We need a radio-controlled tracked mulcher for road banks, dykes and orchard slopes. Contractors and councils now send people out there with brush cutters, and the accidents are what sell this machine. The operator stands clear with a transmitter while it works on banks up to 45°. It has to cut 1100 mm wide, with the cutting height set by radio anywhere from 30 to 160 mm. I want at least 2.5 km/h, and less than 20 kPa on the ground so it doesn't rut wet turf. The blades must stand still within 5 s of the command, or of a lost signal, and the engine should be able to start and run with them stopped.

It goes on a small trailer and under low branches: no more than 1.4 m long, 1.7 m wide and 0.9 m high at any setting, and under 400 kg. Power is the 764 cc, 18 kW vertical-shaft V-twin we can buy, in any of its standard shaft lengths. Keep the electrics at 24 V so our chargers fit. Expect wet grass, dust, stones and vibration.

Plan on 300 a year. Parts and labour should come to about €8,000, so be careful with tooling money. We're an ordinary farm machinery maker: lathes and mills, welding, sheet and tube work, presses and a paint line in house. Outside we have foundries, a forge, gear cutters, plastics and rubber moulders, extruders, platers and an electronics assembler.

---

**What a 45° bank asks for**

I plan on 320 kg. Along a 45° slope that gives 320 × 9.81 × 0.707 = 2.2 kN, either dragging at both tracks or pushing sideways on the lower one. For shocks I take half the machine on one wheel at 2 g, 3.1 kN.

**Design decisions**

1. **Cut between the tracks.** A deck ahead of the tracks would add its 845 mm to a track loop of about 990 mm, well over the 1.4 m limit. Between the tracks the machine stays short. The price is a strip outside the cut on each side that the track flattens, so passes must overlap.

2. **Two staggered rotors.** One 1100 mm rotor needs a deck at least 250 mm longer, which scalps crests. Two rotors abreast with overlapping paths would strike each other unless timed, and V-belts slip. So two 560 mm circles stand 540 mm apart across and 190 mm apart along. Their paths overlap by 20 mm and the circles clear by 12 mm. At 3000 rpm the tips run at 314 × 0.28 = 88 m/s. The blades swing on hardened bushes, so they give way to stones.

3. **The engine rides on the deck.** On the chassis, its pulleys would move 160 mm out of line with the spindles over the lift. On the deck, belt lengths never change. The lift then carries about 130 kg and the centre of gravity rises with the cut.

4. **A blade clutch with its own brake.** Stopping the engine to stop the blades would also stop charging. A bought 24 V clutch holds 170 N m against the engine's 54 N m peak, and a spring brakes the blades whenever current fails. It needs the 109.5 mm crankshaft; an 80 mm shaft would end above the clutch's friction face. Sprung idlers hold about 150 N in each blade belt's slack side.

5. **A parallelogram lift.** Four 160 mm arms swing 30° either side of level, which gives cuts of 305 ± 80 − 205 = 20 to 180 mm. At level, arms and deck lie in one line and could fold the wrong way. Tie rods on levers 86° from the arms carry the motion through. A rear cross shaft would run into the engine pedestal, so the rear cranks turn on separate stubs. The lift needs 130 × 9.81 × 0.16 = 204 N m. One 6 kN actuator gives 6000 × 0.12 = 720 N m at its shortest lever.

6. **An electric motor for each track.** Hydrostatic drive would add a pump, cooler and hoses, and would still need electric valves for the radio. The sprocket moves 11 × 60 = 660 mm of track per turn, an effective radius of 105 mm. A 45° climb needs 2220 × 0.105 / 2 = 117 N m a side, before rolling resistance. Each 1200 W motor with a 40:1 gearbox gives 140 N m rated and 280 peak. Its 8 N m brake holds 8 × 40 = 320 N m at the sprocket. Two 6205 bearings in a cast housing carry the sprocket, so the gearbox does not take the track's pull.

7. **Wheels in a folded beam.** Four unsprung wheels a side share an 807 mm contact length. A 4 mm channel holds each axle at both ends; a single cheek would leave the wheels overhung. Three bulkheads keep it from twisting open, and five ribs tie it to the side plate. The front axle sits in an 80 mm slot with a threaded rod at each end, so it can be set square. The rods' thread covers 58 mm of that travel.

8. **A square tube edge.** Side plates of 4 mm carry the loads. Bolted 30 × 30 × 2 tube takes knocks along their edges and can be replaced. Sleeves in the bolt holes stop the tube from crushing.

**Processes at 300 a year**

- Plates, deck, hood and boxes are laser-cut and folded in S235 or DC01. They need no dies of their own, only bend radii and reliefs at flange ends. The rear cover is punched, because it has louvres.
- Frame and cross members are sawn tube with straight or mitred ends.
- Sprockets (ductile iron) and bearing housings (cast iron) are sand cast, with draft and machining stock.
- Shafts, hubs, blade bushes and our own pulleys are turned. Spindles and wheel axles are C45; these pulleys and the idlers are aluminium, hard anodised.
- Wheel dishes are spun from 4 mm plate.
- The fuel tank is rotation-moulded HDPE. A blow mould at an assumed €40,000 would add €133 to each first-year machine; the cost aim rules that out.
- Curtains are die-cut rubber.
- Bought: engine, clutch, alternator, gearmotors, actuators, tracks and their spikes, belts, bearings, batteries, controllers, tilt sensor, and radio receiver with its transmitter.

**Wires and fuel to a moving deck**

Batteries, controllers and control board sit in a fan-cooled rear box. Leads leave through sealed glands and hang in loops that allow the full 160 mm of lift. The clutch lead passes a second gland in the belt box. Losing the signal must drop the clutch relay; the control software has to do this. Software can hang with the blades turning, so the receiver also has its own stop relay, tripped by a lost signal or a stop switch on the transmitter. It opens the clutch relay and contactor coils without the software, at extra cost. When the signal returns it must stay open until the operator resets it on the transmitter, or hung software could start blades and tracks again. The stop button opens the relay and contactor coils, which stops the tracks and lift and brakes the blades. A weighted hose in the tank follows the fuel on a bank.

**Assembly order**

1. Weld and coat the chassis, deck, cranks, frame and hood.
2. Press the bearings. Build up the drives, wheels and spindles.
3. Fit the drives, wheels and tracks to the chassis.
4. Fit the lift linkage.
5. Dress the deck with idlers, spindles, cutters, engine with clutch, alternator, belts and guards. Bring it in from below, pin it, then fit the actuators.
6. Fit the tank and electrics, then the rear cover, guard frame and hood.

For a belt change, the guards, clutch stop and clutch plug come off and the engine stays on. A belt passes behind the clutch body through a 13.6 mm gap.

**Check against the brief**

- Cut width 1100 mm: met, 540 + 560 = 1100 mm.
- Cutting height 30 to 160 mm: met, 20 to 180 mm, except with the nose up a bank of more than 30°, where the deck must stay low. Tall cuts are missed there, and the buyer has yet to say whether that will do. The full range takes 149 / 5 = 30 s. At 20 mm the skirts run only 8 mm above the ground.
- Speed 2.5 km/h: met, 75 rpm × 0.66 m = 3.0 km/h.
- Ground pressure under 20 kPa: met on the level, 3139 N / (2 × 0.807 × 0.15 m²) = 13 kPa. On a 45° climb it's missed, because the load moves to the downhill wheels. With the deck low, the centre of gravity is an estimated 335 − 160 × 130 / 320 = 270 mm up, so the load falls 807 − 444 − 270 = 93 mm ahead of the rear axle. Only about 3 × 93 = 279 mm of each track then carries it, at an average of 2220 N / (2 × 0.279 × 0.15 m²) = 27 kPa. The tracks must be about 210 mm wide, which brings that to 19 kPa and still fits within 1.7 m.
- Length 1.4 m, width 1.7 m, height 0.9 m: met, 1269 mm over the rear bolt heads, 1523 mm over the track tensioners, 781 mm with the deck fully raised.
- Mass under 400 kg: to be tested. I plan on 320 kg. Adding up the groups gives nearer 340 kg, so weigh the first machine.
- 45° banks: not met on wet grass with this tread; the rest is to be tested.
  - With the deck fully raised, the machine is estimated to tip backward at 47°, so it should climb with the deck low. That is only 2° to spare, so the control board reads a tilt sensor in the rear box and position sensors in the lift actuators. With the nose up a bank of more than 30° it stops the tracks until the deck is down, and keeps it from rising there, at the cost of tall cuts. A tilt test has to set how low, and how fast the machine may come down, with sudden stops both nose up and tail up, because a lost signal shuts the track brakes at once. Across a bank, 685 mm to a track's middle over 335 mm of height gives about 64°.
  - Grip needs a friction coefficient of 1 from the tread. Rubber on wet grass gives well under that, so each machine goes out with 152 steel spikes to screw in, one for each tread block, which will mark the turf and aren't in the model yet. A pull test on wet grass must show the slope they hold; steeper banks need a winch rope from above. A pull of up to 2.2 kN would bend the bumper, so the rope's bridle hooks into two eyes on the rear cross tube, 106 mm from the side plates. On one eye alone that pull bends the tube with 2200 × 0.106 × 1.066 / 1.172 = 212 N m, about 59 MPa.
  - On the rope the machine works up and down with its tail uphill. Its centre of gravity then lies an estimated 444 mm behind the front axle and 335 mm up with the deck raised, so it tips at about 53°. The winch, which must keep the rope taut, is still to be chosen.
  - The engine supplier must confirm lubrication at this tilt.
  - The alternator is estimated to carry a steady 30° climb; steeper climbs draw on the batteries.
- Blades still within 5 s: to be tested. With an estimated inertia of 0.092 kg m², 0.092 × 377 / 10 N m plus 0.2 s is 3.7 s. After a lost signal the receiver's time-out of 0.5 s makes it 4.2 s. Brake wear lengthens both.
- Engine running with blades stopped: met by the clutch.
- 24 V: met. The starter takes 12 V from one battery, and an equaliser puts it back.
- Wet grass, dust, stones and vibration: not shown. Seals, glands and swinging blades are there for them, but the rear box needs a spray, dust and shaking test, and the deck a thrown-stone test.
- €8,000: not costed; parts and labour must be priced before release. Laser-cut and folded sheet, sawn tube, the tank process and bought drives serve it.

Weak spots that stay open:

- The deck skirt clears the inner tensioners by 5.5 mm, and play and flexing on a 45° bank may use about 5 mm of that. The inner rods and lugs must sit closer to the beam.
- On a bank, one dish of each wheel takes the side load, an estimated 194 MPa at its weld at worst. The load comes round with every turn, so the weld's fatigue life must be worked out, and the dish thickened if it falls short.
- The bumper is for brush and light knocks. A push of about 1.8 kN in its middle starts to bend it. Leaning on it down a 45° bank, the machine pushes with 2.2 kN, so it needs a thicker wall.

Four tests hold up the release, because each protects people near the machine: the tilt test, the pull test with the spikes, the thrown-stone test, and a signal lost and regained with the software hung. So does the choice of the winch.

design.py (build123d, millimetres) builds the pieces and their assembly, and ends with product, the parts list, where each made piece names the folder of its shop programs. Its other words: bodies: what moves as one, the first standing still; joins: how the copies of a body hold; joints: a tree, each at 0 in the pose drawn; loops: pins that close a linkage; couples: gears, screws, belts and cables; rolls: how it runs on the floor; springs: their two ends; cables: drawn only; order: each copy with the way it comes from, and how far; show: about six seconds of the product at work; along: threaded on before the wire is fixed; bends: pressed aside as the other moves; yearly: how many are made in a year; spec: the ratings, loads, sizes and flows of such a product; drives: what moves each axis; tools: tool points with their payload; tolerances: datums, sizes and fits that matter, by piece. Part 1 of 5:

FILE: design.py
"""Radio-controlled tracked slope mulcher, 764 cc, 1100 mm cut. The nose points to -x; y sizes count from the middle, to either side."""
import math
from functools import cache
from types import SimpleNamespace

from build123d import *


SIDES = (-1, 1)  # left, right
UP, DOWN, FRONT, REAR = (0, 0, 1), (0, 0, -1), (-1, 0, 0), (1, 0, 0)
BASE = (Align.CENTER, Align.CENTER, Align.MIN)
HANG = (Align.CENTER, Align.CENTER, Align.MAX)
CLEAR = {3: 3.4, 4: 4.5, 5: 5.5, 6: 6.6, 8: 9, 10: 11, 12: 13, 14: 15}  # clearance holes
PITCH = {3: 0.5, 4: 0.7, 5: 0.8, 6: 1, 8: 1.25, 10: 1.5, 12: 1.75, 14: 2}
TAP_DRILL = {6: 5, 8: 6.8, 10: 8.5, 12: 10.2}
CLINCH_HOLE = {3: 4.2, 5: 6.4, 6: 8.7}


def polar(radius, angle, centre=(0, 0)):
    return centre[0] + radius * math.cos(math.radians(angle)), centre[1] + radius * math.sin(math.radians(angle))


def heading(a, b):
    return math.degrees(math.atan2(b[1] - a[1], b[0] - a[0]))


def beside(points, gap):
    """The open line that runs gap to the left of the given one."""
    ways = [heading(a, b) for a, b in zip(points, points[1:])]
    turns = [(b - a + 180) % 360 - 180 for a, b in zip(ways[:1] + ways, ways + ways[-1:])]
    return [polar(gap / math.cos(math.radians(turn / 2)), way + turn / 2 + 90, p) for p, way, turn in zip(points, ways[:1] + ways, turns)]


def at_x(a, b, x):
    """The point of the line through a and b that lies at x."""
    return x, a[1] + (b[1] - a[1]) * (x - a[0]) / (b[0] - a[0])


# ---- Guard frame: square tube along the edges of the side plates, joined by the bumper
TUBE, TUBE_WALL, TUBE_R = 30, 2, 3
CRUSH_D, CRUSH_HOLE = 12, 12.2  # the sleeves that keep the bolts from crushing it
FRAME_Y = 607  # middle of the tube
FRAME_LINE = [(612, 298), (612, 498), (476, 620), (55, 620), (-490, 557), (-592, 480), (-592, 228)]  # outer edge, rear to front
FRAME_MID, FRAME_IN = beside(FRAME_LINE, TUBE / 2), beside(FRAME_LINE, TUBE)
REAR_X, TOP_Z, FRONT_X = FRAME_IN[0][0], FRAME_IN[2][1], FRAME_IN[-1][0]  # the faces that the frame is bolted to
REAR_BOLTS, TOP_BOLTS, FRONT_BOLTS = (337, 443), (93, 405), (248, 311)
HOOD_TOP_BOLTS = [at_x(FRAME_MID[3], FRAME_MID[4], x) for x in (-252, -428)]
HOOD_FRONT_BOLTS = [(FRAME_MID[-1][0], z) for z in (430, 281)]
NOSE_X, NOSE_Y = -652, 330  # the hood's flat front
BUMPER_H, BUMPER_END = 40, 685
BUMPER_Z = FRAME_LINE[-1][1] - BUMPER_H / 2
BUMPER_HALF = [(NOSE_X + TUBE / 2, NOSE_Y), (FRAME_MID[-1][0], 586), (FRAME_MID[-1][0], BUMPER_END)]
BUMPER_LINE = [(x, -y) for x, y in BUMPER_HALF[::-1]] + BUMPER_HALF

# ---- Side plates
PLATE_Y, PLATE_T, PLATE_R = 590, 4, 4  # outer face, thickness, bend radius
INSIDE_Y = PLATE_Y - PLATE_T
PLATE_FLANGE = FRAME_Y + TUBE / 2 - INSIDE_Y
FRONT_FLANGE, TOP_FLANGE, REAR_FLANGE = (233, 326), (66, 446), (319, 468)  # where each begins and ends
PLATE_FOOT = [(-545, 233), (-425, 177), (-350, 142), (385, 142), (385, 170), (435, 170), (435, 228)]
WINDOW = [(-536, 352), (-229, 352), (-19, 538), (-25, 556), (-479, 507), (-536, 458)]
MESH_BOLTS = [(-474, 340), (-293, 340), (-187, 373), (-49, 497), (-96, 559), (-347, 531), (-508, 496), (-547, 404)]
MESH_LINE = [(-557, 331), (-221, 331), (-8, 520), (-8, 577), (-484, 525), (-557, 465)]
MESH_T, MESH_HEX, MESH_PITCH = 1.5, 10.5, 12.5
SIGHT_HOLE, SIGHT_D = (103, 529), 28
DRAIN_HOLE, DRAIN_D = (-481, 290), 14
FAN_AT, FAN_SIZE, FAN_DEEP, FAN_HOLES, FAN_BORE = (486, 419), 92, 25, 82.5, 88  # 92 mm fan standard
FILTER_SIZE, FILTER_T = 96, 5
SOCKET_AT, SOCKET_D, SOCKET_HOLES = (451, 556), 26, 42
CROSS_TUBE, CROSS_TUBES = 40, [(-520, 300), (405, 205)]
PLUG_SLOT, PLUG_SLOT_AT = (22, 5), (-512, 320)  # the front cross tube is plug-welded here
ROPE_EYE, ROPE_EYE_LAP, ROPE_EYE_Y = (50, 82, 62, 16), 37, 480  # width, length, place and size of the hole; they lie on the rear cross tube, and take a winch rope's bridle

# ---- Running gear
TRACK_Y, TRACK_W, TRACK_LINKS = 685, 150, 38
BAND_T, CORD_DEPTH, LUG_H, HORN_H = 12, 3, 12, 22
WHEEL_R = 68
WHEEL_Z = WHEEL_R + BAND_T + LUG_H
WHEEL_XS = (-384, -114, 131, 423)
SPROCKET_AT, SPROCKET_TEETH, SPROCKET_ROOT, SPROCKET_TIP, SPROCKET_W = (250, 337), 11, 102, 114, 16
SPOKE_W, SPOKE_RADII, SPOKE_TURN = 40, (36, 77), 25  # turned from the keyway
SPROCKET_HUB = (-25, 30)
BEAM_W, BEAM_TOP, BEAM_BOTTOM = 150, 170, 52
BEAM_OUT = PLATE_Y + BEAM_W
BEAM_ENDS, BEAM_NOSE, BEAM_TAIL = (-358, 406), -404, 472
BEAM_SLOT = (-415, -335)  # travel of the front axle bolt
RIB_T, RIB_FOOT, RIB_TIP, TALL_RIB, SHORT_RIB = 5, 58, 6, 150, 110
TALL_RIB_XS, SHORT_RIB_XS = (13, 328), (-114, 192, 382)
BULKHEAD_T, BULKHEAD_LEG, BULKHEAD_XS = 3, 30, (-200, 13, 328)  # between the wheels, so that the beam cannot twist open
BULKHEAD_FOOT = WHEEL_Z  # 46 above the horns, which a stone under the track pushes up
LUG_X, LUG_T, LUG_W, LUG_OUT, ROD_OUT = -290, 6, 37, 21.5, 12  # tension lug; the rod's axis stands ROD_OUT off the beam
LUG_R = 8  # the corners of the lug and of the eye's leg lead the deck's skirt past
EYE_W, EYE_BACK, EYE_LEG, ROD_LEN, ROD_THREAD, ROD_CHAMFER = 38, 19, 26, 117, 88, 0.8
DISH_T, DISH_R = 4, 8  # on a bank the track's horns press on one dish of each wheel
DISH_AT, DISH_DEEP, DISH_HOLE = 25, 22, 56.3
HUB_D, HUB_STEP, HUB_HALF = 60, 56, 36
B6204, B6205 = (20, 47, 14), (25, 52, 15)  # bore, outside, width; the 6204 are ordered 2RS, sealed and greased for life
CLIPS = {47: (49.5, 1.85, 1.75), 52: (55, 2.15, 2)}  # DIN 472: groove, its width, ring
CLIP_PLAY, WHEEL_PRESS = 0.2, 0.02
AXLE_D, AXLE_ENDS = 28, (PLATE_Y + PLATE_T + 0.2 - TRACK_Y, BEAM_OUT - PLATE_T - 0.1 - TRACK_Y)
AXLE_SPACER = (AXLE_ENDS[1] - B6204[2]) / 1.5  # one lies between the bearings, and one between the outer bearing and the cheek

# ---- Track drive, along its axis from the gearbox's face outward
HOUSING_FLANGE, HOUSING_FLANGE_T, HOUSING_PCD = 150, 10, 124
DRIVE_Y = INSIDE_Y - HOUSING_FLANGE_T
DRIVE_SPIGOT, DRIVE_PILOT, DRIVE_PILOT_H = 100, 70, 3
DRIVE_BEARINGS = (4, 54)
SPACER_D, SPACER_L, SEAL_W = 35, 15, 7
DRIVE_NOSE = DRIVE_BEARINGS[1] + B6205[2] + SPACER_L - 1
SPROCKET_SEAT = TRACK_Y - DRIVE_Y
DRIVE_SHAFT = (-64, SPROCKET_SEAT + SPROCKET_HUB[1] - 1, SPROCKET_SEAT + SPROCKET_HUB[1] + 22)  # inner end, shoulder, end of the thread
SHAFT_D, COLLAR_D, END_WASHER = B6205[0], 31, 5
KEY_W, KEY_H, KEY_DEEP, KEY_HUB = 8, 7, 4, 3.3  # DIN 6885
DRIVE_KEY, DRIVE_KEYS = 50, (-35, SPROCKET_SEAT + 1)
GEAR_RATIO, GEAR_DEEP, MOTOR_OFF, MOTOR_TURN = 40, 70, 85, 35
MOTOR_D, MOTOR_L, BRAKE_L = 116, 150, 45

# ---- Deck lift: a parallelogram of four cranks
PIVOTS = [(-431, 305), (58, 305)]
ARM_L, ARM_UP, ARM_T, ARM_Y = 160, 10, 10, 489
LEVER_UP, LEVER_T, FORK_Y, FORK_GAP = 96, 6, 547, 28
TIE_R, PUSH_R, TORQUE_R = 85, 150, 45  # places along the lever: tie rod, actuator, torque tube
TORQUE_D, TORQUE_WALL, TIE_TUBE, TIE_END = 33.7, 3.2, 25, 15
PAD_T, PAD_L, PAD_W = 8, 70, 48
SLEEVE_D, SLEEVE_BORE, SLEEVE_L, CRANK_HUB_D, CRANK_HUB_L, CRANK_BORE = 20, 14.5, 95, 35, 85, 23
SLEEVE_FOOT, SLEEVE_FOOT_T, BUSH_T = 40, 5, 1.5  # the flange that stands on the pad, and that of a bush
SLEEVE_Y = INSIDE_Y - PAD_T - SLEEVE_L
CRANK_Y = SLEEVE_Y + (SLEEVE_L - SLEEVE_FOOT_T - CRANK_HUB_L) / 2
ANCHOR, ANCHOR_HOLE, ANCHOR_T = (-27, 447), 16.3, 5  # the actuator's rear pin, the hole that it goes in by, and its bracket
ACTUATOR_IN, STROKE = 320, 150
PUSH_PIN = polar(PUSH_R, LEVER_UP, PIVOTS[0])
ACTUATOR_OUT = math.dist(ANCHOR, PUSH_PIN) - ACTUATOR_IN
TIE_PINS = [polar(TIE_R, LEVER_UP, p) for p in PIVOTS]
DECK_PINS = [polar(ARM_L, ARM_UP, p) for p in PIVOTS]
HANGER_T, HANGER_FOOT, HANGER_PIN = 8, 80, 205
HANGER_TAB, HANGER_SLOT = 30, (19, 10.3)  # the tab places it in the deck; the rear pins run in slots, which take up the weldments' errors
HANGER_Y = ARM_Y - 2.5 - HANGER_T  # each pin leaves 1.5 to either side
HANGER_TUBE_X, HANGER_HEEL = DECK_PINS[1][0] + 25, 60  # the tube lies behind the pins, so that a belt passes between it and the clutch
CUT = DECK_PINS[0][1] - HANGER_PIN  # cutting height as drawn

# ---- Deck: heights count from the cutting plane
DECK_T, DECK_R, DECK_TOP, SKIRT, LIP = 3, 3, 75, 87, 55  # 30 of each curtain hangs free under the lip, 45 or more from the blades' tips
SKIRT_RAMP = (40, 12)  # the skirts are the deck's runners, 9 below all that turns
DECK_LINE = [(285, -563), (285, 563), (-305, 563), (-560, -179), (-560, -404), (-401, -563)]
DECK_EDGES = list(zip(DECK_LINE, DECK_LINE[1:] + DECK_LINE[:1]))
CURTAINS = {0: ("Curtain", 5), 2: ("Long curtain", 1), 3: ("Curtain", 1), 4: ("Curtain", 1)}  # by edge; the other edges have a skirt
CURTAIN_SIZES = {"Curtain": (224, 2, 140), "Long curtain": (781, 5, 175)}  # length, bolts, their pitch
CURTAIN_T, CURTAIN_Z, CURTAIN_BOLT_Z, CURTAIN_FINGER, CURTAIN_SLIT = 4, (-10, 66), 52, 25, 44
STRIP_W, STRIP_T = 22, 3
ROTOR_R, ROTORS, CRANK_AT = 280, [(-235, -270), (-45, 270)], (131, 0)
BLADE_T, BLADE_W, BLADE_PIN, BLADE_EDGE = 4, 60, 190, 55
BAR_T, BAR_W, BAR_Z = 8, 70, 5
BLADE_BUSH, BUSH_BORE, BUSH_SPIGOT, BUSH_RIM, BUSH_FLANGE, SINK_D = 28, 12.5, 16, 38, 3, 26.9  # sunk for an ISO 10642 M12 head
SPINDLE_BEARINGS, SPINDLE_PILOT = (51, 109), 78
SPINDLE_ENDS = (SPINDLE_BEARINGS[0] - SPACER_L + 1.5, SPINDLE_BEARINGS[1] + B6205[2] + SPACER_L - 1.5)  # of the housing
BLADE_HUB_TOP = SPINDLE_BEARINGS[0] - SPACER_L
PULLEY_Z, PULLEY_L, PULLEY_RIM = SPINDLE_BEARINGS[1] + B6205[2] + SPACER_L, 43, 23
SPINDLE_SHAFT = (BAR_Z + 1.5, PULLEY_Z + PULLEY_L - 1.5)
SPINDLE_KEY, SPINDLE_KEYS = 25, (22, 162)
BELT_B, BELT_A, BELT_ANGLE = (17, 11, 4.2), (13, 10, 2.8), 38  # sections BX and XPA: width, height, pitch line under the top
GROOVES = {BELT_B: (14, 190), BELT_A: (11, 118)}  # ISO 4183 B and SPA: pitch width, and the largest pitch diameter that takes the smaller angle
GROOVE_ANGLES, GROOVE_ROOM = (34, 38), 4  # the room lies under the belt
BELT_ZS = (PULLEY_Z + PULLEY_RIM / 2, PULLEY_Z + PULLEY_L - PULLEY_RIM / 2, 191)
ENGINE_PULLEY, SPINDLE_PULLEY, ALTERNATOR_PULLEY = 125, 150, 80  # pitch diameters
ENGINE_PULLEY_RIM = ENGINE_PULLEY / 2 + BELT_B[2]
ENGINE_Z, ENGINE_BOLTS, CRANK_D, CRANK_KEY, CRANK_SHOULDER, CRANK_END = 220, 198, 28.575, 6.35, 15, 109.5  # 1 1/8 x 4 5/16 inch shaft with a 1/4 inch key and a 7/16-20 end thread
PEDESTAL_T, PEDESTAL_R, PEDESTAL_X, PEDESTAL_W, PEDESTAL_NOSE, ENGINE_STUD = 6, 8, (-120, 272), 250, 100, 40

# ---- Blade clutch with its brake, under the engine pulley: x and y count from the crankshaft, heights from the cutting plane
CLUTCH_R, CLUTCH_FOOT, CLUTCH_HUB, CLUTCH_HUB_R = 76, 95, (108, 182.5), 20  # the hub ends 2.5 past the shaft, so that the crank bolt clamps it and the engine pulley
CLUTCH_DISC_R, CLUTCH_DISC_T, CLUTCH_FACE, CLUTCH_GAP = 69, 6, 127, 0.4  # rotor and armature, where they meet, and the armature's way back to the brake
CLUTCH_EAR, CLUTCH_EAR_X, CLUTCH_EAR_Z, CLUTCH_SOCKET = (44, 12), 88, 124, (14, 20)  # the field's fork, and the socket beside it
CLUTCH_WASHER = (11.5, 2 * CLUTCH_HUB_R, 6.35)  # bore, outside, thickness: it spans the hub's bore under the crank bolt
TONGUE_W, TONGUE_PLAY, TONGUE_TOP, TONGUE_BOLTS = 24, 1, 180, (146, 168)  # the stop lies loose in the fork, and comes out for a change of belts
CLUTCH_GLAND = (CLUTCH_EAR_X - CLUTCH_SOCKET[0] / 2 - 3, 135)  # x and z, in the right belt wall

# ---- Idlers: each rides on a sprung arm, on the back of its belt's slack side, and keeps 150 N in it
IDLER_R, IDLER_HOLES = 62.5, (6, 25, 44)  # lightening holes: count, diameter, place
IDLER_PIVOTS, IDLER_WAYS = [(30, -165), (-95, 160)], (199, -38)  # with new belts BX53 and BX42
IDLER_ARM, IDLER_ARM_T, IDLER_ARM_Z, IDLER_EAR = 110, 8, 112, (70, 25)  # the ear's hole takes the spring
IDLER_SWING = 10  # either way: 17 mm of belt
IDLERS = [polar(IDLER_ARM, way, pivot) for pivot, way in zip(IDLER_PIVOTS, IDLER_WAYS)]
IDLER_SEAT = PULLEY_Z + PULLEY_L / 2 - B6204[2]
IDLER_PRESS = 0.035  # the aluminium wheel still grips its turning outer rings when it is warm; these bearings are ordered with C4 clearance
POST_FOOT, POST_FOOT_T, IDLER_HUB_L, IDLER_PLAY = 44, 8, 44, 0.4
SPRING_WIRE, SPRING_D, SPRING_COILS, SPRING_FREE, SPRING_L = 3, 22, 26.25, 115, 160  # crossed hooks; 4.6 N/mm, 206 N as fitted
SPRING_Z, SPRING_LUG, HOOK_HOLE, HOOK_EYE = IDLER_ARM_Z + IDLER_ARM_T / 2, 30, 5, 13.5

# ---- Belt box: two walls close the drive in and brace pedestal, deck and front hangers
WALL_T, LID_T, WALL_X, WALL_Y, WALL_NOSE = 2, 1.5, 175, 420, -135
WALL_TAIL = [(PEDESTAL_X[1], PEDESTAL_W / 2), (WALL_X, PEDESTAL_W / 2)]  # welded on the pedestal's edges
WALL_HEAD = [(WALL_NOSE, PEDESTAL_NOSE / 2 + WALL_T), (PEDESTAL_X[0] + 25, PEDESTAL_NOSE / 2 + WALL_T)]
BELT_WALLS = {-1: [(x, -y) for x, y in (*WALL_TAIL, (WALL_X, WALL_Y), (-335, WALL_Y), (-335, 215), *WALL_HEAD)],
              1: [*WALL_HEAD[::-1], (-290, 330), (-290, WALL_Y), (60, WALL_Y), (WALL_X, 300), *WALL_TAIL[::-1]]}  # inner faces
LID_TABS = {-1: [(1, 65), (2, 350), (3, 60), (4, 130)], 1: [(1, 190), (3, 80), (3, 280), (5, 90)]}  # which run of the wall, and how far along it
TAB_W, TAB_LEG, TAB_BOLT, LID_LAP, WALL_DRAIN = 40, 28, 16, 7, (40, 8)
ALTERNATOR_WAY, ALTERNATOR_FAR, ALTERNATOR_SLIDE, ALTERNATOR_EARS = 71, 351, 20, 156  # toward the engine, with a belt XPA 1030
ALTERNATOR_AT = polar(-ALTERNATOR_FAR, ALTERNATOR_WAY, CRANK_AT)
STAND_X, STAND_Y, STAND_LEG = -112, -250, 120
ARCH_HALF, ARCH_H, ARCH_L, ARCH_FOOT = 97, 130, 140, 22  # the alternator's cover
ARCH_BOLTS = [(u * (ARCH_HALF + 12), v * 45) for u in SIDES for v in SIDES]

# ---- Hood and beacons
HOOD_T, HOOD_R, HOOD_SINK, HOOD_BACK, HOOD_FOOT, HOOD_FLANGE = 1.5, 1.5, 2, -205, 230, 26
HOOD_Y = FRAME_Y - TUBE / 2 - 1.5  # the rivet nuts' heads lie between hood and frame
HOOD_EDGE = beside(FRAME_LINE, HOOD_SINK)
HOOD_LINE = [at_x(*HOOD_EDGE[3:5], HOOD_BACK), HOOD_EDGE[4], at_x(*HOOD_EDGE[4:6], NOSE_X), (NOSE_X, HOOD_FOOT)]
HOOD_NOTCH = (300, 40)  # clears the air cleaner
RIVET_HOLE = 11
BEACON_BACK, BEACON_Y, BEACON_BOLTS = 58, 490, 102

# ---- Rear box and what it holds
BOX_T, BOX_R, BOX_X, BOX_FLOOR, BOX_LIP, BOX_TOP = 2, 2, 400, 322, 32, 34
BOX_BACK = 560  # key and stop button stay 10 within the rear posts
COVER_LINE = [(BOX_X - BOX_T - 1, TOP_Z - 2), (463, TOP_Z - 2), (BOX_BACK, 501), (BOX_BACK, BOX_FLOOR + 4)]
LEDGE_W, GASKET_W, GASKET_T, GASKET_GAP = 20, 15, 5, 3.5  # under each end of the cover; the foam is squeezed by 30%
COVER_HALF, COVER_LIP = INSIDE_Y - 1, 14  # the lip sheds rain past the seam
COVER_BOLT_YS, COVER_BOLT_X, COVER_BOLT_Z = (-540, -180, 180, 540), BOX_X + 20, BOX_FLOOR + 19
LOUVRE, LOUVRE_AT, LOUVRE_GRID = (80, 11, 6), (400, 415), (110, 17, 2, 5)
PANEL_HOLE, PANEL_Z, STOP_Y, KEY_Y, METER_Y = 22.3, 430, -260, -340, -420  # 22 mm panel standard
AERIAL_DOWN, AERIAL_Y, AERIAL_HOLE = 25, 340, 6.5
MOTOR_LEAD_Z, SENSOR_LEAD_Z = 380, 428
GLANDS = {"starter": (20, 75, 535), "earth": (20, 35, 535), "ignition": (12, 55, 500), "alternator": (20, -200, 412), "clutch": (12, 200, 412)}  # thread, y, z
GLANDS |= {f"{side} {name}": (d, s * y, z) for side, s in zip(("left", "right"), SIDES) for name, d, y, z in (("motor", 32, 250, MOTOR_LEAD_Z), ("sensors", 12, 255, SENSOR_LEAD_Z), ("lift", 12, 566, 490), ("beacon", 12, 566, 520))}
CABLE_CLIPS = {"lift": (135, 495), "beacon": (30, 548)}  # on studs inside the side plates
BATTERY, BATTERY_X, BATTERY_ROD_Y, BATTERY_ROD = (77, 181, 167), 478, 202, 225
BATTERY_Y, BATTERY_Z = 96, BOX_FLOOR + 2 * BOX_T
EAR_T = 3
CONTROLLERS_AT, CONTROLLER_HOLES = [(-410, 400), (410, 400)], [(y, z) for y in (-92, 92) for z in (-38, 38)]
CONTACTOR_AT, RECEIVER_AT, EQUALISER_AT, TILT_AT, EARS = (-410, 520), (200, 530), (-90, 530), (0, 420), [(-38, 0), (38, 0)]
FUSE_AT, FUSE_EARS = (-275, 520), [(-73, 0), (73, 0)]
BOARD_AT, BOARD, BOARD_T, STANDOFF_L = (410, 518), (170, 100), 1.6, 10
BOARD_HOLES = [(u * (BOARD[0] / 2 - 5), v * (BOARD[1] / 2 - 5)) for u in SIDES for v in SIDES] + [(5, -33.5), (5, 42)]
BOARD_PLUGS = {"supply": (-68, -43), "left lift": (-52, -43), "right lift": (-36, -43), "contactor": (-18, -43), "stop": (-2, -43), "engine": (26, -43), "key": (56, -43),
               "receiver": (-68, 42), "left motor": (-50, 42), "right motor": (-30, 42), "left beacon": (30, 42), "right beacon": (44, 42), "fan": (58, 42), "meter": (16, 42), "clutch": (-79, 24), "tilt": (-79, 4)}  # pin 1 of each
WALL_BOLTS = [(y + u, z + v) for places, holes in ((CONTROLLERS_AT, CONTROLLER_HOLES), ((CONTACTOR_AT, EQUALISER_AT, TILT_AT), EARS), ((FUSE_AT, RECEIVER_AT), FUSE_EARS)) for y, z in places for u, v in holes]
BOARD_POSTS = [(BOARD_AT[0] + u, BOARD_AT[1] + v) for u, v in BOARD_HOLES]

TANK, TANK_AT, TANK_R, TANK_WALL = (240, 330, 141), (265, -385, 455), 18, 4
NECK_AT, NECK_D, NECK_H = (32, 55), 38, 27
TAP_Z, TAP_HOLE = 110, 13  # in the middle of the front wall: a weighted hose from it follows the fuel into every corner
VENT_AT, VENT_HOLE = (0, -110), 19
TRAY_T, TRAY_X, TRAY_Y, TRAY_LIP, TRAY_STOP = 3, 142, -182, 24, 110
STRAP_T, STRAP_W, STRAP_FOOT, STRAP_XS = 2, 30, 26, (-70, 90)
FOAM_L, FOAM_T, FOAM_GAP = 40, 5, 3.5  # pads under the straps, squeezed by 30%
STRAP_BOLTS = [(TANK_AT[0] + x, TANK_AT[1] + s * (TANK[1] / 2 + 17)) for x in STRAP_XS for s in SIDES]


# ======== Sketches and bodies that several pieces share

def half_section(points):
    """The half section of a round piece about z, from (r, z) corners; a third number is a chamfer on that corner."""
    with BuildSketch(Plane.XZ) as section:
        Polygon(*broken(points), align=None)
    return section.sketch


def broken(points):
    out = []
    for before, p, after in zip(points[-1:] + points, points, points[1:] + points[:1]):
        out += [polar(p[2], heading(p, q), p) for q in (before, after)] if len(p) > 2 else [p]
    return out


def clip_groove(bore, start, way, press=0):
    """Corners of a DIN 472 groove beside the bearing face at start, in falling order."""
    groove, width, _ = CLIPS[bore]
    low, high = sorted((start + way * CLIP_PLAY, start + way * (CLIP_PLAY + width)))
    return [((bore - press) / 2, high), (groove / 2, high), (groove / 2, low), ((bore - press) / 2, low)]


def v_groove(rim, z, belt):
    """Corners of a pulley groove, in rising order."""
    (_, high, top), (width, small) = belt, GROOVES[belt]
    slope, deep = math.tan(math.radians(GROOVE_ANGLES[2 * (rim - top) > small] / 2)), high + GROOVE_ROOM
    mouth = width / 2 + top * slope
    floor = mouth - deep * slope
    return [(rim, z - mouth), (rim - deep, z - floor), (rim - deep, z + floor), (rim, z + mouth)]


def bent(points, t, r):
    """The section of a sheet that lies to the left of the points, bent at each corner with inside radius r."""
    other = beside(points, t)
    with BuildSketch() as section:
        Polygon(*points, *other[::-1], align=None)
        for k in range(1, len(points) - 1):
            left = (heading(points[k], points[k + 1]) - heading(points[k - 1], points[k])) % 360 < 180
            inner, outer = (other[k], points[k]) if left else (points[k], other[k])
            fillet(section.vertices().sort_by_distance((*inner, 0))[0], r)
            fillet(section.vertices().sort_by_distance((*outer, 0))[0], r + t)
    return section.sketch


def flange(face, a, b, t, r, leg):
    """A flange from a to b on the plane of a sheet's outer face, bent square away from it; the sheet lies to the left."""
    start, run = face.from_local_coords((*b, 0)), face.from_local_coords((*a, 0)) - face.from_local_coords((*b, 0))
    across = Plane(start, x_dir=face.z_dir.cross(run), z_dir=run)
    return extrude(across * bent([(0, -leg), (0, 0), (-r - 2 * t, 0)], t, r), run.length, run, mode=Mode.PRIVATE)


def box_section(w, h):
    with BuildSketch(Plane.YZ) as section:
        RectangleRounded(w, h, TUBE_R)
        RectangleRounded(w - 2 * TUBE_WALL, h - 2 * TUBE_WALL, TUBE_R - TUBE_WALL, mode=Mode.SUBTRACT)
    return section.sketch


def mitres(line, k):
    """Length of the k-th tube of a mitred run, and half the turn at each of its ends."""
    ways = [heading(a, b) for a, b in zip(line, line[1:])]
    turns = [((b - a + 180) % 360 - 180) / 2 for a, b in zip(ways[:1] + ways, ways + ways[-1:])]
    return math.dist(line[k], line[k + 1]), turns[k], turns[k + 1]


def wrapped(wheels):
    """The closed line of a belt, anticlockwise round (x, y, radius) wheels; a negative radius runs on the belt's back."""
    pairs = list(zip(wheels, wheels[1:] + wheels[:1]))
    sides = [heading(p, q) - math.degrees(math.acos((p[2] - q[2]) / math.dist(p[:2], q[:2]))) for p, q in pairs]
    with BuildLine() as line:
        for (p, q), on, off in zip(pairs, sides, sides[1:] + sides[:1]):
            wrap = (off - on) % 360 - 360 * (q[2] < 0)
            Line(polar(p[2], on, p), polar(q[2], on, q))
            ThreePointArc(*[polar(q[2], on + wrap * f, q) for f in (0, 0.5, 1)])
    return line.wire()


def eye_bar(eyes):
    """The outline of a lever along x through (x, radius) eyes."""
    (x0, r0), (x1, r1) = eyes
    with BuildSketch() as outline:
        make_face(wrapped([(x0, 0, r0), (x1, 0, r1)]).edges())
    return outline.sketch


# ======== Chassis

def side_plate(side):
    """Drawn as seen from the left, z outward from the inner face. Only the left one takes the fan and the charging socket."""
    bend = PLATE_R + PLATE_T
    face = Plane((0, 0, 0), (1, 0, 0), (0, 0, -1))
    seats = [((FRONT_X, FRONT_FLANGE[0]), (FRONT_X, FRONT_FLANGE[1])), ((TOP_FLANGE[0], TOP_Z), (TOP_FLANGE[1], TOP_Z)), ((REAR_X, REAR_FLANGE[1]), (REAR_X, REAR_FLANGE[0]))]
    with BuildPart() as plate:
        with BuildSketch() as web:
            Polygon(*PLATE_FOOT, (REAR_X - 2 * bend, REAR_FLANGE[0] - 6), (REAR_X, REAR_FLANGE[0] - 4), *FRAME_IN[1:-1], (FRONT_X, FRONT_FLANGE[0]), align=None)
            for a, b in seats:  # reliefs at the flanges' ends
                with Locations(Location(((a[0] + b[0]) / 2, (a[1] + b[1]) / 2), heading(a, b))):
                    RectangleRounded(math.dist(a, b) + 2 * PLATE_T, 2 * bend + PLATE_T, 1.5, mode=Mode.SUBTRACT)
            with BuildSketch(mode=Mode.SUBTRACT) as window:
                Polygon(*WINDOW, align=None)
                fillet(window.vertices(), 5)
            holes = [(MESH_BOLTS, CLEAR[5]), (PIVOTS, CLEAR[14]), ([SIGHT_HOLE], SIGHT_D), ([DRAIN_HOLE], DRAIN_D), ([ANCHOR], ANCHOR_HOLE), ([SPROCKET_AT], DRIVE_SPIGOT + 0.5),
                     ([polar(HOUSING_PCD / 2, MOTOR_TURN + 60 * k, SPROCKET_AT) for k in range(6)], CLEAR[8])]
            if side < 0:
                holes += [([FAN_AT], FAN_BORE), (FAN_SCREWS, CLEAR[4]), ([SOCKET_AT], SOCKET_D + 0.5), (SOCKET_SCREWS, CLEAR[4])]
            for places, d in holes:
                with Locations(*places):
                    Circle(d / 2, mode=Mode.SUBTRACT)
            with Locations(PLUG_SLOT_AT):
                SlotOverall(*PLUG_SLOT, mode=Mode.SUBTRACT)
        extrude(amount=PLATE_T)
        for a, b in seats:
            add(flange(face, (a[0], -a[1]), (b[0], -b[1]), PLATE_T, PLATE_R, PLATE_FLANGE))
        out = FRAME_Y - INSIDE_Y
        with Locations(*[Location((x, z, out), (0, 90, 0)) for x, zs in ((FRONT_X, FRONT_BOLTS), (REAR_X, REAR_BOLTS)) for z in zs], *[Location((x, TOP_Z, out), (90, 0, 0)) for x in TOP_BOLTS]):
            Cylinder(CLEAR[8] / 2, 3 * PLATE_T, mode=Mode.SUBTRACT)
        if side > 0:
            mirror(about=Plane.XY, mode=Mode.REPLACE)
    return plate.part


FAN_SCREWS = [(FAN_AT[0] + u * FAN_HOLES / 2, FAN_AT[1] + v * FAN_HOLES / 2) for u in SIDES for v in SIDES]
SOCKET_SCREWS = [(SOCKET_AT[0] + u * SOCKET_HOLES / 2, SOCKET_AT[1]) for u in SIDES]


def make_left_side_plate():
    return side_plate(-1)


def make_right_side_plate():
    return side_plate(1)


@cache
def make_track_beam():
    half, square = BEAM_W / 2, BEAM_TOP - PLATE_R - PLATE_T - 1
    nose = WHEEL_Z - BEAM_BOTTOM - 3
    with BuildPart() as beam:
        extrude(Plane.YZ * bent([(half, BEAM_BOTTOM), (half, BEAM_TOP), (-half, BEAM_TOP), (-half, BEAM_BOTTOM)], PLATE_T, PLATE_R), 500, both=True)
        with BuildSketch(Plane.XZ) as cheek:
            Polygon((BEAM_NOSE, BEAM_BOTTOM), (BEAM_TAIL, BEAM_BOTTOM), (BEAM_TAIL, 112), (BEAM_ENDS[1], square), (BEAM_ENDS[1], BEAM_TOP + 1),
                    (BEAM_ENDS[0], BEAM_TOP + 1), (BEAM_ENDS[0], square), (BEAM_NOSE, 134), align=None)
            fillet(cheek.vertices().group_by(Axis.X)[-1], 36)
            with Locations((BEAM_NOSE, BEAM_BOTTOM + nose)):
                Circle(nose)
            with Locations(*[(x, WHEEL_Z) for x in WHEEL_XS[1:]]):
                Circle(CLEAR[12] / 2, mode=Mode.SUBTRACT)
            with Locations((sum(BEAM_SLOT) / 2, WHEEL_Z)):
                SlotCenterToCenter(BEAM_SLOT[1] - BEAM_SLOT[0], CLEAR[12], mode=Mode.SUBTRACT)
        extrude(amount=BEAM_W, both=True, mode=Mode.INTERSECT)
        with BuildSketch(Plane.XY.offset(BEAM_TOP)):  # the front wheel and the track's horns pass here
            with Locations((BEAM_ENDS[0], 0)):
                RectangleRounded(110, 106, 12)
        extrude(amount=-PLATE_T, mode=Mode.SUBTRACT)
    return beam.part


@cache
def make_beam_bulkhead():
    half, high = BEAM_W / 2 - PLATE_T - 0.2, BEAM_TOP - PLATE_T - BULKHEAD_FOOT
    with BuildPart() as bulkhead:
        extrude(Plane.XZ * bent([(-BULKHEAD_LEG, 0), (0, 0), (0, high)], BULKHEAD_T, BULKHEAD_T), half, both=True)
        chamfer(bulkhead.edges().filter_by(Axis.X).group_by(Axis.Z)[-1], PLATE_R + 2)
    return bulkhead.part


def rib(height):
    with BuildPart() as piece:
        with BuildSketch():
            Polygon((9, 0), (RIB_FOOT, 0), (RIB_FOOT, 5), (RIB_TIP, height), (0, height), (0, 9), align=None)
        extrude(amount=RIB_T)
    return piece.part


@cache
def make_tall_rib():
    return rib(TALL_RIB)


@cache
def make_short_rib():
    return rib(SHORT_RIB)


def lug(width, height, hole_at, hole):
    with BuildPart() as piece:
        with BuildSketch() as outline:
            Rectangle(width, height, align=(Align.CENTER, Align.MIN))
            fillet(outline.vertices().group_by(Axis.Y)[-1], LUG_R)
            with Locations(hole_at):
                Circle(hole / 2, mode=Mode.SUBTRACT)
        extrude(amount=LUG_T)
    return piece.part


@cache
def make_tension_lug():
    return lug(LUG_W, LUG_OUT, (0, ROD_OUT), CLEAR[10])


@cache
def make_rope_eye():
    width, length, far, hole = ROPE_EYE
    return lug(width, length, (0, far), hole)


@cache
def make_pivot_pad():
    with BuildPart() as pad:
        with BuildSketch():
            SlotOverall(PAD_L, PAD_W)
            Circle(CLEAR[14] / 2, mode=Mode.SUBTRACT)
        extrude(amount=PAD_T)
    return pad.part


@cache
def make_actuator_bracket():
    """A channel on the side plate, with a tongue in the slot of the actuator's rear eye; the pin is the origin."""
    half, legs, start, end = 38, INSIDE_Y - FORK_Y + ANCHOR_T / 2, 24, 78
    with BuildPart() as bracket:
        extrude(Plane.YZ.offset(start) * bent([(-half, legs), (-half, 0), (half, 0), (half, legs)], ANCHOR_T, 6), end - start)
        with BuildSketch():
            add(eye_bar([(0, 11), (start + 14, 19)]))
            Circle(5.1, mode=Mode.SUBTRACT)
        extrude(amount=ANCHOR_T)
    return bracket.part


def straight_tube(size, length):
    with BuildPart() as tube:
        extrude(box_section(size, size), length / 2, both=True)
    return tube.part


@cache
def make_cross_tube():
    return straight_tube(CROSS_TUBE, 2 * INSIDE_Y)


def make_rear_box():
    top, back = COVER_LINE[0][1] - BOX_T, COVER_LINE[-1][0] - BOX_T
    with BuildPart() as box:
        extrude(Plane.XZ * bent([(BOX_X + BOX_TOP, top), (BOX_X, top), (BOX_X, BOX_FLOOR), (back, BOX_FLOOR), (back, BOX_FLOOR + BOX_LIP)], BOX_T, BOX_R), INSIDE_Y, both=True)
        with BuildSketch(Plane.YZ.offset(BOX_X)):
            for places, d in (*[([(y, z)], d + 0.2) for d, y, z in GLANDS.values()], (WALL_BOLTS, CLINCH_HOLE[5]), (BOARD_POSTS, CLINCH_HOLE[3])):
                with Locations(*places):
                    Circle(d / 2)
        extrude(amount=BOX_T, mode=Mode.SUBTRACT)
        with Locations(*[(COVER_BOLT_X, y, top) for y in COVER_BOLT_YS], *[Location((back, y, COVER_BOLT_Z), (0, 90, 0)) for y in COVER_BOLT_YS]):
            Cylinder(CLINCH_HOLE[6] / 2, 3 * BOX_T, mode=Mode.SUBTRACT)
        with Locations(*[(BATTERY_X, s * BATTERY_ROD_Y, BOX_FLOOR) for s in SIDES], *[(back - 25, s * (INSIDE_Y - 30), BOX_FLOOR) for s in SIDES]):  # battery rods, drains
            Cylinder(CLEAR[8] / 2, 3 * BOX_T, mode=Mode.SUBTRACT)
    return box.part


def under_cover(gap):
    """The line that runs gap under the cover, from the box's rear lip up to its top flange."""
    line = beside(COVER_LINE[::-1], BOX_T + gap)
    return [(line[0][0], BOX_FLOOR + BOX_LIP), *line[1:3], (BOX_X + BOX_TOP, line[3][1])]


@cache
def make_cover_ledge():
    with BuildPart() as ledge:
        extrude(Plane.XZ * bent(under_cover(GASKET_GAP), BOX_T, BOX_R), LEDGE_W / 2, both=True)
    return ledge.part


@cache
def make_battery_tray():
    half, end = BATTERY[0] / 2 + BOX_T + BOX_R, BATTERY[1] / 2 + BOX_T + BOX_R
    lip = half - 3 * BOX_T
    with BuildPart() as tray:
        extrude(Plane.XZ * bent([(-half, 22), (-half, 0), (half, 0), (half, 22)], BOX_T, BOX_R), end - 2 * BOX_T, both=True)
        for s in SIDES:
            add(flange(Plane((0, 0, 0), (1, 0, 0), (0, 0, -1)), (s * lip, s * end), (-s * lip, s * end), BOX_T, BOX_R, 22))
    return tray.part


def make_tank_tray():
    z, bend, stop = TANK_AT[2], 2 * TRAY_T, TANK_AT[0] + TANK[0] / 2 + 1 + TRAY_T
    with BuildPart() as tray:
        extrude(Plane.XZ.offset(-TRAY_Y + bend) * bent([(TRAY_X, z + TRAY_LIP), (TRAY_X, z - TRAY_T), (BOX_X, z - TRAY_T)], TRAY_T, TRAY_T), INSIDE_Y + TRAY_Y - bend)
        add(flange(Plane.XY.offset(z), (BOX_X, TRAY_Y), (TRAY_X + 3 * bend, TRAY_Y), TRAY_T, TRAY_T, TRAY_LIP))
        with Locations((stop - bend, TANK_AT[1], z)):  # a lip behind the tank, with a relief at each end
            Box(BOX_X - TANK_AT[0], TRAY_STOP + bend, 3 * TRAY_T, align=(Align.MIN, Align.CENTER, Align.CENTER), mode=Mode.SUBTRACT)
        add(flange(Plane((0, TANK_AT[1], z - TRAY_T), (1, 0, 0), (0, 0, -1)), (stop, -TRAY_STOP / 2), (stop, TRAY_STOP / 2), TRAY_T, TRAY_T, TRAY_LIP + TRAY_T))
        with Locations(*[(x, y, z) for x, y in STRAP_BOLTS]):
            Cylinder(CLINCH_HOLE[6] / 2, 3 * TRAY_T, mode=Mode.SUBTRACT)
    return tray.part


# ======== Guard frame

def frame_holes(k):
    """Bolt holes of the k-th tube: how far along it, and the axis (y across the machine, z square to the edge)."""
    a = FRAME_MID[k]
    places = {0: [((a[0], z), "z") for z in REAR_BOLTS], 2: [((x, a[1]), "z") for x in TOP_BOLTS], 3: [(p, "y") for p in HOOD_TOP_BOLTS],
              5: [((a[0], z), "z") for z in FRONT_BOLTS] + [(p, "y") for p in HOOD_FRONT_BOLTS]}
    return [(math.dist(a, p), axis) for p, axis in places.get(k, [])]


def mitred_tube(line, k, w, h, holes=()):
    """Along x; the run turns toward +z."""
    length, first, last = mitres(line, k)
    with BuildPart() as tube:
        extrude(box_section(w, h).moved(Location((-h, 0, 0))), length + 2 * h)
        split(bisect_by=Plane((0, 0, 0), z_dir=Vector(1, 0, -math.tan(math.radians(first)))))
        split(bisect_by=Plane((length, 0, 0), z_dir=Vector(-1, 0, -math.tan(math.radians(last)))))
        for far, axis in holes:
            with Locations(Location((far, 0, 0), (90 * (axis == "y"), 0, 0))):
                Cylinder(CRUSH_HOLE / 2, 2 * w, mode=Mode.SUBTRACT)
    return tube.part


@cache
def make_crush_sleeve():
    with BuildPart() as sleeve:
        with BuildSketch():
            Circle(CRUSH_D / 2)
            Circle(CLEAR[8] / 2, mode=Mode.SUBTRACT)
        extrude(amount=TUBE / 2, both=True)
    return sleeve.part


@cache
def frame_tube(k):
    return mitred_tube(FRAME_MID, k, TUBE, TUBE, frame_holes(k))


def make_rear_post():
    return frame_tube(0)


def make_rear_slope_tube():
    return frame_tube(1)


def make_top_tube():
    return frame_tube(2)


def make_hood_tube():
    return frame_tube(3)


def make_front_slope_tube():
    return frame_tube(4)


def make_front_post():
    return frame_tube(5)


@cache
def make_bumper_end():
    return mitred_tube(BUMPER_LINE, 0, BUMPER_H, TUBE)


@cache
def make_bumper_wing():
    return mitred_tube(BUMPER_LINE, 1, BUMPER_H, TUBE)


def make_bumper_middle():
    return mitred_tube(BUMPER_LINE, 2, BUMPER_H, TUBE)


# ======== Covers

def panel(a, b):
    """The plane of the panel from a to b of a section in x and z: x down the panel, z out of it for a section that runs to the front."""
    run = Vector(b[0] - a[0], 0, b[1] - a[1]).normalized()
    return Plane((a[0], 0, a[1]), x_dir=run, z_dir=(run.Z, 0, -run.X) if run.X < 0 else (-run.Z, 0, run.X))


HOOD_TOP, HOOD_SLOPE = panel(*HOOD_LINE[:2]), panel(*HOOD_LINE[1:3])
WING_LINE = [(NOSE_X, NOSE_Y + 0.35), (FRAME_LINE[-1][0], HOOD_Y), (FRONT_X - 2, HOOD_Y)]
HOOD_UNDER = beside(HOOD_LINE, HOOD_T)


def make_hood():
    bend = HOOD_T + HOOD_R
    half, top, slope = HOOD_Y - bend, math.dist(*HOOD_LINE[:2]), math.dist(*HOOD_LINE[1:3])
    corner = math.dist(HOOD_LINE[1], at_x(*HOOD_LINE[1:3], WING_LINE[1][0] - 2))
    with BuildPart() as hood:
        extrude(Plane.XZ * bent(HOOD_LINE, HOOD_T, HOOD_R), half, both=True)
        with BuildSketch(HOOD_SLOPE):  # the slope narrows to the nose, over the wings
            Polygon((corner, half), (slope - bend, NOSE_Y), (2 * slope, NOSE_Y), (2 * slope, HOOD_Y), (corner, HOOD_Y), align=None)
            mirror(about=Plane.XZ)
        extrude(amount=NOSE_Y, both=True, mode=Mode.SUBTRACT)
        with BuildSketch(HOOD_TOP):
            RectangleRounded(2 * HOOD_NOTCH[1], HOOD_NOTCH[0], 25)
            for s in SIDES:
                with Locations((BEACON_BACK, s * BEACON_Y)):
                    Circle(6)  # the beacon's lead
                    with GridLocations(0, BEACON_BOLTS, 1, 2):
                        Circle(CLEAR[5] / 2)
        extrude(amount=-HOOD_T, mode=Mode.SUBTRACT)
        for face, start, end in ((HOOD_TOP, 0, top - 9), (HOOD_SLOPE, 9, corner - 30)):
            add(flange(face, (start, -HOOD_Y), (end, -HOOD_Y), HOOD_T, HOOD_R, HOOD_FLANGE))
            add(flange(face, (end, HOOD_Y), (start, HOOD_Y), HOOD_T, HOOD_R, HOOD_FLANGE))
        with BuildSketch(Plane.XZ):
            with Locations(*HOOD_TOP_BOLTS):
                Circle(RIVET_HOLE / 2)
        extrude(amount=FRAME_Y, both=True, mode=Mode.SUBTRACT)
    return hood.part


def hood_wing(side):
    a, b, c = WING_LINE
    width = math.dist(a, b) - 4
    end = polar(width, heading(a, b), a)
    low, high = (at_x(*HOOD_UNDER[1:3], p[0])[1] - 0.2 for p in (a, end))
    with BuildPart() as wing:
        extrude(Plane.XY.offset(HOOD_FOOT) * bent([c, b, a], HOOD_T, HOOD_R), high - HOOD_FOOT)
        with BuildSketch(Plane((*a, 0), x_dir=(*polar(1, heading(a, b)), 0), z_dir=(*polar(1, heading(a, b) - 90), 0))):
            Polygon((0, low), (width, high), (0, high), align=None)
        extrude(amount=2 * HOOD_T, both=True, mode=Mode.SUBTRACT)
        with Locations(*[Location((x, HOOD_Y, z), (90, 0, 0)) for x, z in HOOD_FRONT_BOLTS]):
            Cylinder(RIVET_HOLE / 2, 3 * HOOD_T, mode=Mode.SUBTRACT)
        if side < 0:
            mirror(about=Plane.XZ, mode=Mode.REPLACE)
    return wing.part


def make_left_hood_wing():
    return hood_wing(-1)


def make_right_hood_wing():
    return hood_wing(1)


def mesh_holes():
    """Middles of the hexagons, row by row: the field fills the window and keeps off the screws."""
    edges, row = list(zip(WINDOW, WINDOW[1:] + WINDOW[:1])), MESH_PITCH * math.sqrt(3) / 2
    inside = lambda p: all(math.dist(a, p) * math.sin(math.radians(heading(a, p) - heading(a, b))) > -2 for a, b in edges)
    grid = [[(WINDOW[0][0] + MESH_PITCH * (i + j % 2 / 2), WINDOW[0][1] + 2 + row * j) for i in range(43)] for j in range(20)]
    return [kept for line in grid if (kept := [p for p in line if inside(p) and min(math.dist(p, b) for b in MESH_BOLTS) > 12.5])]


@cache
def make_mesh():
    hexagon = Wire.make_polygon([polar(MESH_HEX / math.sqrt(3), 30 + 60 * k) for k in range(6)])
    holes = [hexagon.moved(Location(p)) for line in mesh_holes() for p in line] + [Wire.make_circle(CLEAR[5] / 2).moved(Location(p)) for p in MESH_BOLTS]
    with BuildPart() as mesh:
        add(Solid.extrude(Face(Wire.make_polygon(MESH_LINE), holes), (0, 0, MESH_T)), clean=False)
    return mesh.part


COVER_SLOPE = panel(*COVER_LINE[1:3])
LOUVRES = [(LOUVRE_AT[0] + p.position.X, LOUVRE_AT[1] + p.position.Y) for p in GridLocations(*LOUVRE_GRID)]


def rear_cover_sheet():
    with BuildPart() as cover:
        extrude(Plane.XZ * bent([*COVER_LINE[::-1], (COVER_LINE[0][0], COVER_LINE[0][1] - COVER_LIP)], BOX_T, BOX_R), COVER_HALF, both=True)
        with BuildSketch(Plane.YZ.offset(COVER_LINE[-1][0])):
            with Locations(*[(y, PANEL_Z) for y in (STOP_Y, KEY_Y, METER_Y)]):
                Circle(PANEL_HOLE / 2)
            with Locations(*[(y, COVER_BOLT_Z) for y in COVER_BOLT_YS]):
                Circle(CLEAR[6] / 2)
        extrude(amount=-BOX_T, mode=Mode.SUBTRACT)
        with Locations(*[(COVER_BOLT_X, y, COVER_LINE[0][1]) for y in COVER_BOLT_YS]):
            Cylinder(CLEAR[6] / 2, 3 * BOX_T, mode=Mode.SUBTRACT)
        with Locations(COVER_SLOPE.location * Location((AERIAL_DOWN, AERIAL_Y))):
            Cylinder(AERIAL_HOLE / 2, 3 * BOX_T, mode=Mode.SUBTRACT)
    return cover.part


def make_rear_cover():
    length, width, high = LOUVRE
    with BuildPart() as hood:  # one louvre, open at its lower edge
        with BuildSketch(Plane.XZ.offset(width / 2)):
            Polygon((-length / 2, -BOX_T), (length / 2, -BOX_T), (length / 2, 0), (length / 2 - high, high), (high - length / 2, high), (-length / 2, 0), align=None)
        extrude(amount=-width)
        split(bisect_by=Plane((0, width / 2, 0), z_dir=(0, -high, -width)))
    places = [Plane.YZ.offset(COVER_LINE[-1][0]).location * Location(p) for p in LOUVRES]
    with BuildPart() as cover:
        add(rear_cover_sheet())
        with Locations(*places):
            add(hood.part)
            add(hood.part.translate((0, 0, -BOX_T)), mode=Mode.SUBTRACT)
    return cover.part


# ======== Running gear

def dish_section():
    return bent([(DISH_HOLE / 2, 0), (WHEEL_R, 0), (WHEEL_R, DISH_DEEP)], DISH_T, DISH_R)


@cache
def make_wheel_dish():
    with BuildPart() as dish:
        revolve(Plane.XZ * dish_section(), Axis.Z)
    return dish.part

WHEEL_STOP = AXLE_SPACER / 2  # each bearing is pressed in from its own end, by its outer ring, up to a circlip here
WHEEL_SEAT, WHEEL_BORE_R = WHEEL_STOP + B6204[2], (B6204[1] - WHEEL_PRESS) / 2
WHEEL_HUB = [(HUB_STEP / 2, -HUB_HALF, 0.5), (HUB_STEP / 2, -DISH_AT), (HUB_D / 2, -DISH_AT), (HUB_D / 2, DISH_AT), (HUB_STEP / 2, DISH_AT), (HUB_STEP / 2, HUB_HALF, 0.5), (WHEEL_BORE_R, HUB_HALF, 1),
             *clip_groove(B6204[1], WHEEL_STOP + CLIP_PLAY, -1, WHEEL_PRESS), *clip_groove(B6204[1], -WHEEL_STOP - CLIP_PLAY, 1, WHEEL_PRESS), (WHEEL_BORE_R, -HUB_HALF, 1)]


@cache
def make_wheel_hub():
    with BuildPart() as hub:
        revolve(half_section(WHEEL_HUB), Axis.Z)
    return hub.part


TAP_DEEP = 26  # of the M12 threads in shaft ends


def collared(d, collar, span, ends):
    """Corners of a shaft with a collar between its two bearings."""
    return [(0, ends[0]), (d / 2, ends[0], 1), (d / 2, span[0]), (collar / 2, span[0], 0.5), (collar / 2, span[1], 0.5), (d / 2, span[1]), (d / 2, ends[1], 1), (0, ends[1])]


def tapped_hole(d, deep):
    """A blind thread down from z = 0, with the tap drill's hole and point under it."""
    core, drilled = TAP_DRILL[d] / 2, deep + 3 * PITCH[d]
    return half_section([(0, 0), (0, -drilled - 0.6 * core), (core, -drilled), (core, -deep), (d / 2, -deep), (d / 2, 0)])


def end_threads(d, deep, low=None, high=None):
    hole = revolve(tapped_hole(d, deep), Axis.Z, mode=Mode.PRIVATE)
    return [hole.moved(Location((0, 0, z), (turn, 0, 0))) for z, turn in ((low, 180), (high, 0)) if z is not None]


AXLE_TIP = AXLE_ENDS[1] - 0.5  # short of the spacer, so that the outer bolt clamps both inner rings
WHEEL_AXLE = [(0, AXLE_ENDS[0]), (AXLE_D / 2, AXLE_ENDS[0], 0.5), (AXLE_D / 2, -WHEEL_SEAT, 1), (B6204[0] / 2, -WHEEL_SEAT), (B6204[0] / 2, AXLE_TIP, 1), (0, AXLE_TIP)]
AXLE_SPACER_LINE = [(AXLE_D / 2, 0, 0.5), (AXLE_D / 2, AXLE_SPACER, 0.5), (B6204[0] / 2 + 0.05, AXLE_SPACER, 0.3), (B6204[0] / 2 + 0.05, 0, 0.3)]


@cache
def make_wheel_axle():
    with BuildPart() as axle:
        revolve(half_section(WHEEL_AXLE), Axis.Z)
        add(end_threads(12, TAP_DEEP, AXLE_ENDS[0], AXLE_TIP), mode=Mode.SUBTRACT)
    return axle.part


@cache
def make_axle_spacer():
    with BuildPart() as spacer:
        revolve(half_section(AXLE_SPACER_LINE), Axis.Z)
    return spacer.part


@cache
def make_tension_eye():
    with BuildPart() as eye:
        extrude(Plane.XZ * bent([(-EYE_BACK, 0), (EYE_LEG, 0), (EYE_LEG, LUG_OUT)], PLATE_T, PLATE_R), EYE_W / 2, both=True)
        fillet(eye.edges().filter_by(Axis.Z).group_by(Axis.X)[0], 7)
        fillet(eye.edges().filter_by(Axis.X).group_by(Axis.Z)[-1], LUG_R)
        Cylinder(CLEAR[12] / 2, 3 * PLATE_T, mode=Mode.SUBTRACT)
    return eye.part


TENSION_ROD = [(0, 0), (5, 0, ROD_CHAMFER), (5, ROD_LEN, ROD_CHAMFER), (0, ROD_LEN)]


@cache
def make_tension_rod():
    with BuildPart() as rod:
        revolve(half_section(TENSION_ROD), Axis.Z)
    return rod.part


def keyway(bore, width, deep, low, high):
    return Solid.make_box(bore / 2 + deep, width, high - low, Plane((0, -width / 2, low)))


def sprocket_casting(stock=0):
    half, (low, high) = SPROCKET_W / 2, SPROCKET_HUB
    rim, web, draft = 87, 4.5, 2
    with BuildPart() as wheel:
        with BuildSketch(Plane.XZ) as section:
            Polygon((0, low - stock), (23, low - stock), (24, -web), (rim - 6, -web), (rim, -half), (SPROCKET_ROOT - 0.3, -half), (SPROCKET_ROOT, 0),
                    (SPROCKET_ROOT - 0.3, half), (rim, half), (rim - 6, web), (24, web), (23, high + stock), (0, high + stock), align=None)
            fillet([v for v in section.vertices() if 23.5 < v.X < rim + 1], 4)
        revolve(axis=Axis.Z)
        with BuildSketch() as teeth:
            with PolarLocations(0, SPROCKET_TEETH):
                Polygon((SPROCKET_ROOT - 6, -15), (SPROCKET_TIP, -9), (SPROCKET_TIP, 9), (SPROCKET_ROOT - 6, 15), align=None)
            fillet([v for v in teeth.vertices() if math.hypot(v.X, v.Y) > SPROCKET_ROOT], 4)
        extrude(amount=half, both=True, taper=draft)
        with BuildSketch() as windows:
            Circle(SPOKE_RADII[1])
            Circle(SPOKE_RADII[0], mode=Mode.SUBTRACT)
            with PolarLocations(SPOKE_RADII[1], 3, SPOKE_TURN):
                Rectangle(2 * SPOKE_RADII[1], SPOKE_W, mode=Mode.SUBTRACT)
            fillet(windows.vertices(), 7)
        extrude(amount=half, both=True, taper=-draft, mode=Mode.SUBTRACT)
    return wheel.part


def keyed_bore(d, low, high):
    """The room of a bore with a lead-in at each end."""
    return half_section([(0, low), (d / 2 + 0.5, low), (d / 2, low + 0.5), (d / 2, high - 0.5), (d / 2 + 0.5, high), (0, high)])


@cache
def make_sprocket():
    with BuildPart() as sprocket:
        add(sprocket_casting())
        revolve(keyed_bore(SHAFT_D, *SPROCKET_HUB), Axis.Z, mode=Mode.SUBTRACT)
        add(keyway(SHAFT_D, KEY_W, KEY_HUB, *SPROCKET_HUB), mode=Mode.SUBTRACT)
    return sprocket.part


SEAT_R = B6205[1] / 2  # H7: the outer rings stand still, and slide in


def housing_bore(bearings, ends):
    """Corners of a bore for two 6205 between circlips, in falling order."""
    return [(SEAT_R, ends[1], 1), *clip_groove(B6205[1], bearings[1] + B6205[2], 1), *clip_groove(B6205[1], bearings[0], -1), (SEAT_R, ends[0], 1)]


FLANGE_R = HOUSING_FLANGE / 2
DRIVE_HOUSING = [(DRIVE_PILOT / 2 - 0.03, -DRIVE_PILOT_H, 0.5), (DRIVE_PILOT / 2 - 0.03, 0), (FLANGE_R, 0, 0.5), (FLANGE_R, HOUSING_FLANGE_T, 0.5), (DRIVE_SPIGOT / 2, HOUSING_FLANGE_T),
                 (DRIVE_SPIGOT / 2, 24), (37, 42), (35.5, DRIVE_NOSE), *housing_bore(DRIVE_BEARINGS, (-DRIVE_PILOT_H, DRIVE_NOSE))]


@cache
def make_drive_housing():
    with BuildPart() as housing:
        revolve(half_section(DRIVE_HOUSING), Axis.Z)
        with PolarLocations(HOUSING_PCD / 2, 6):
            Cylinder(CLEAR[8] / 2, HOUSING_FLANGE_T, align=BASE, mode=Mode.SUBTRACT)
    return housing.part


def key_seats(length, places):
    with BuildSketch(Plane.YZ.offset(SHAFT_D / 2 - KEY_DEEP)) as seats:
        with Locations(*[(0, z) for z in places]):
            SlotOverall(length, KEY_W, rotation=90)
    return seats.sketch


DRIVE_RELIEF = (9.4, DRIVE_SHAFT[1], DRIVE_SHAFT[1] + 3.5)  # the thread runs out here: diameter, from, to
DRIVE_SHAFT_LINE = [*collared(SHAFT_D, COLLAR_D, (DRIVE_BEARINGS[0] + B6205[2], DRIVE_BEARINGS[1]), DRIVE_SHAFT)[:-1], *[(DRIVE_RELIEF[0] / 2, z) for z in DRIVE_RELIEF[1:]],
                    (6, DRIVE_RELIEF[2]), (6, DRIVE_SHAFT[2], 1.2), (0, DRIVE_SHAFT[2])]


@cache
def make_drive_shaft():
    with BuildPart() as shaft:
        revolve(half_section(DRIVE_SHAFT_LINE), Axis.Z)
        extrude(key_seats(DRIVE_KEY, DRIVE_KEYS), KEY_H, mode=Mode.SUBTRACT)
    return shaft.part


SEAL_SLEEVE = [(16, 0, 0.3), (16, 2), (SPACER_D / 2, 4.6), (SPACER_D / 2, SPACER_L, 0.3), (SHAFT_D / 2 + 0.02, SPACER_L, 0.5), (SHAFT_D / 2 + 0.02, 0, 0.5)]


@cache
def make_seal_sleeve():
    """Stands on a bearing's inner ring; the lip seal runs on it."""
    with BuildPart() as sleeve:
        revolve(half_section(SEAL_SLEEVE), Axis.Z)
    return sleeve.part


# ======== Deck lift

def hub_line(length):
    return [(CRANK_HUB_D / 2, 0, 0.5), (CRANK_HUB_D / 2, length, 0.5), (CRANK_BORE / 2, length, 0.7), (CRANK_BORE / 2, 0, 0.7)]


PIVOT_SLEEVE = [(SLEEVE_D / 2, 0, 0.5), (SLEEVE_D / 2, SLEEVE_L - SLEEVE_FOOT_T), (SLEEVE_FOOT / 2, SLEEVE_L - SLEEVE_FOOT_T, 0.5), (SLEEVE_FOOT / 2, SLEEVE_L, 0.5), (SLEEVE_BORE / 2, SLEEVE_L), (SLEEVE_BORE / 2, 0)]
CRANK_EYE, CRANK_HOLE = 27, CRANK_HUB_D + 0.3


@cache
def make_crank_hub():
    with BuildPart() as hub:
        revolve(half_section(hub_line(CRANK_HUB_L)), Axis.Z)
    return hub.part


@cache
def make_pivot_sleeve():
    with BuildPart() as sleeve:
        revolve(half_section(PIVOT_SLEEVE), Axis.Z)
    return sleeve.part


def crank_plate(length, t, tip, holes, d):
    with BuildPart() as plate:
        with BuildSketch():
            add(eye_bar([(0, CRANK_EYE), (length, tip)]))
            Circle(CRANK_HOLE / 2, mode=Mode.SUBTRACT)
            with Locations(*[(x, 0) for x in holes]):
                Circle(d / 2, mode=Mode.SUBTRACT)
        extrude(amount=t)
    return plate.part
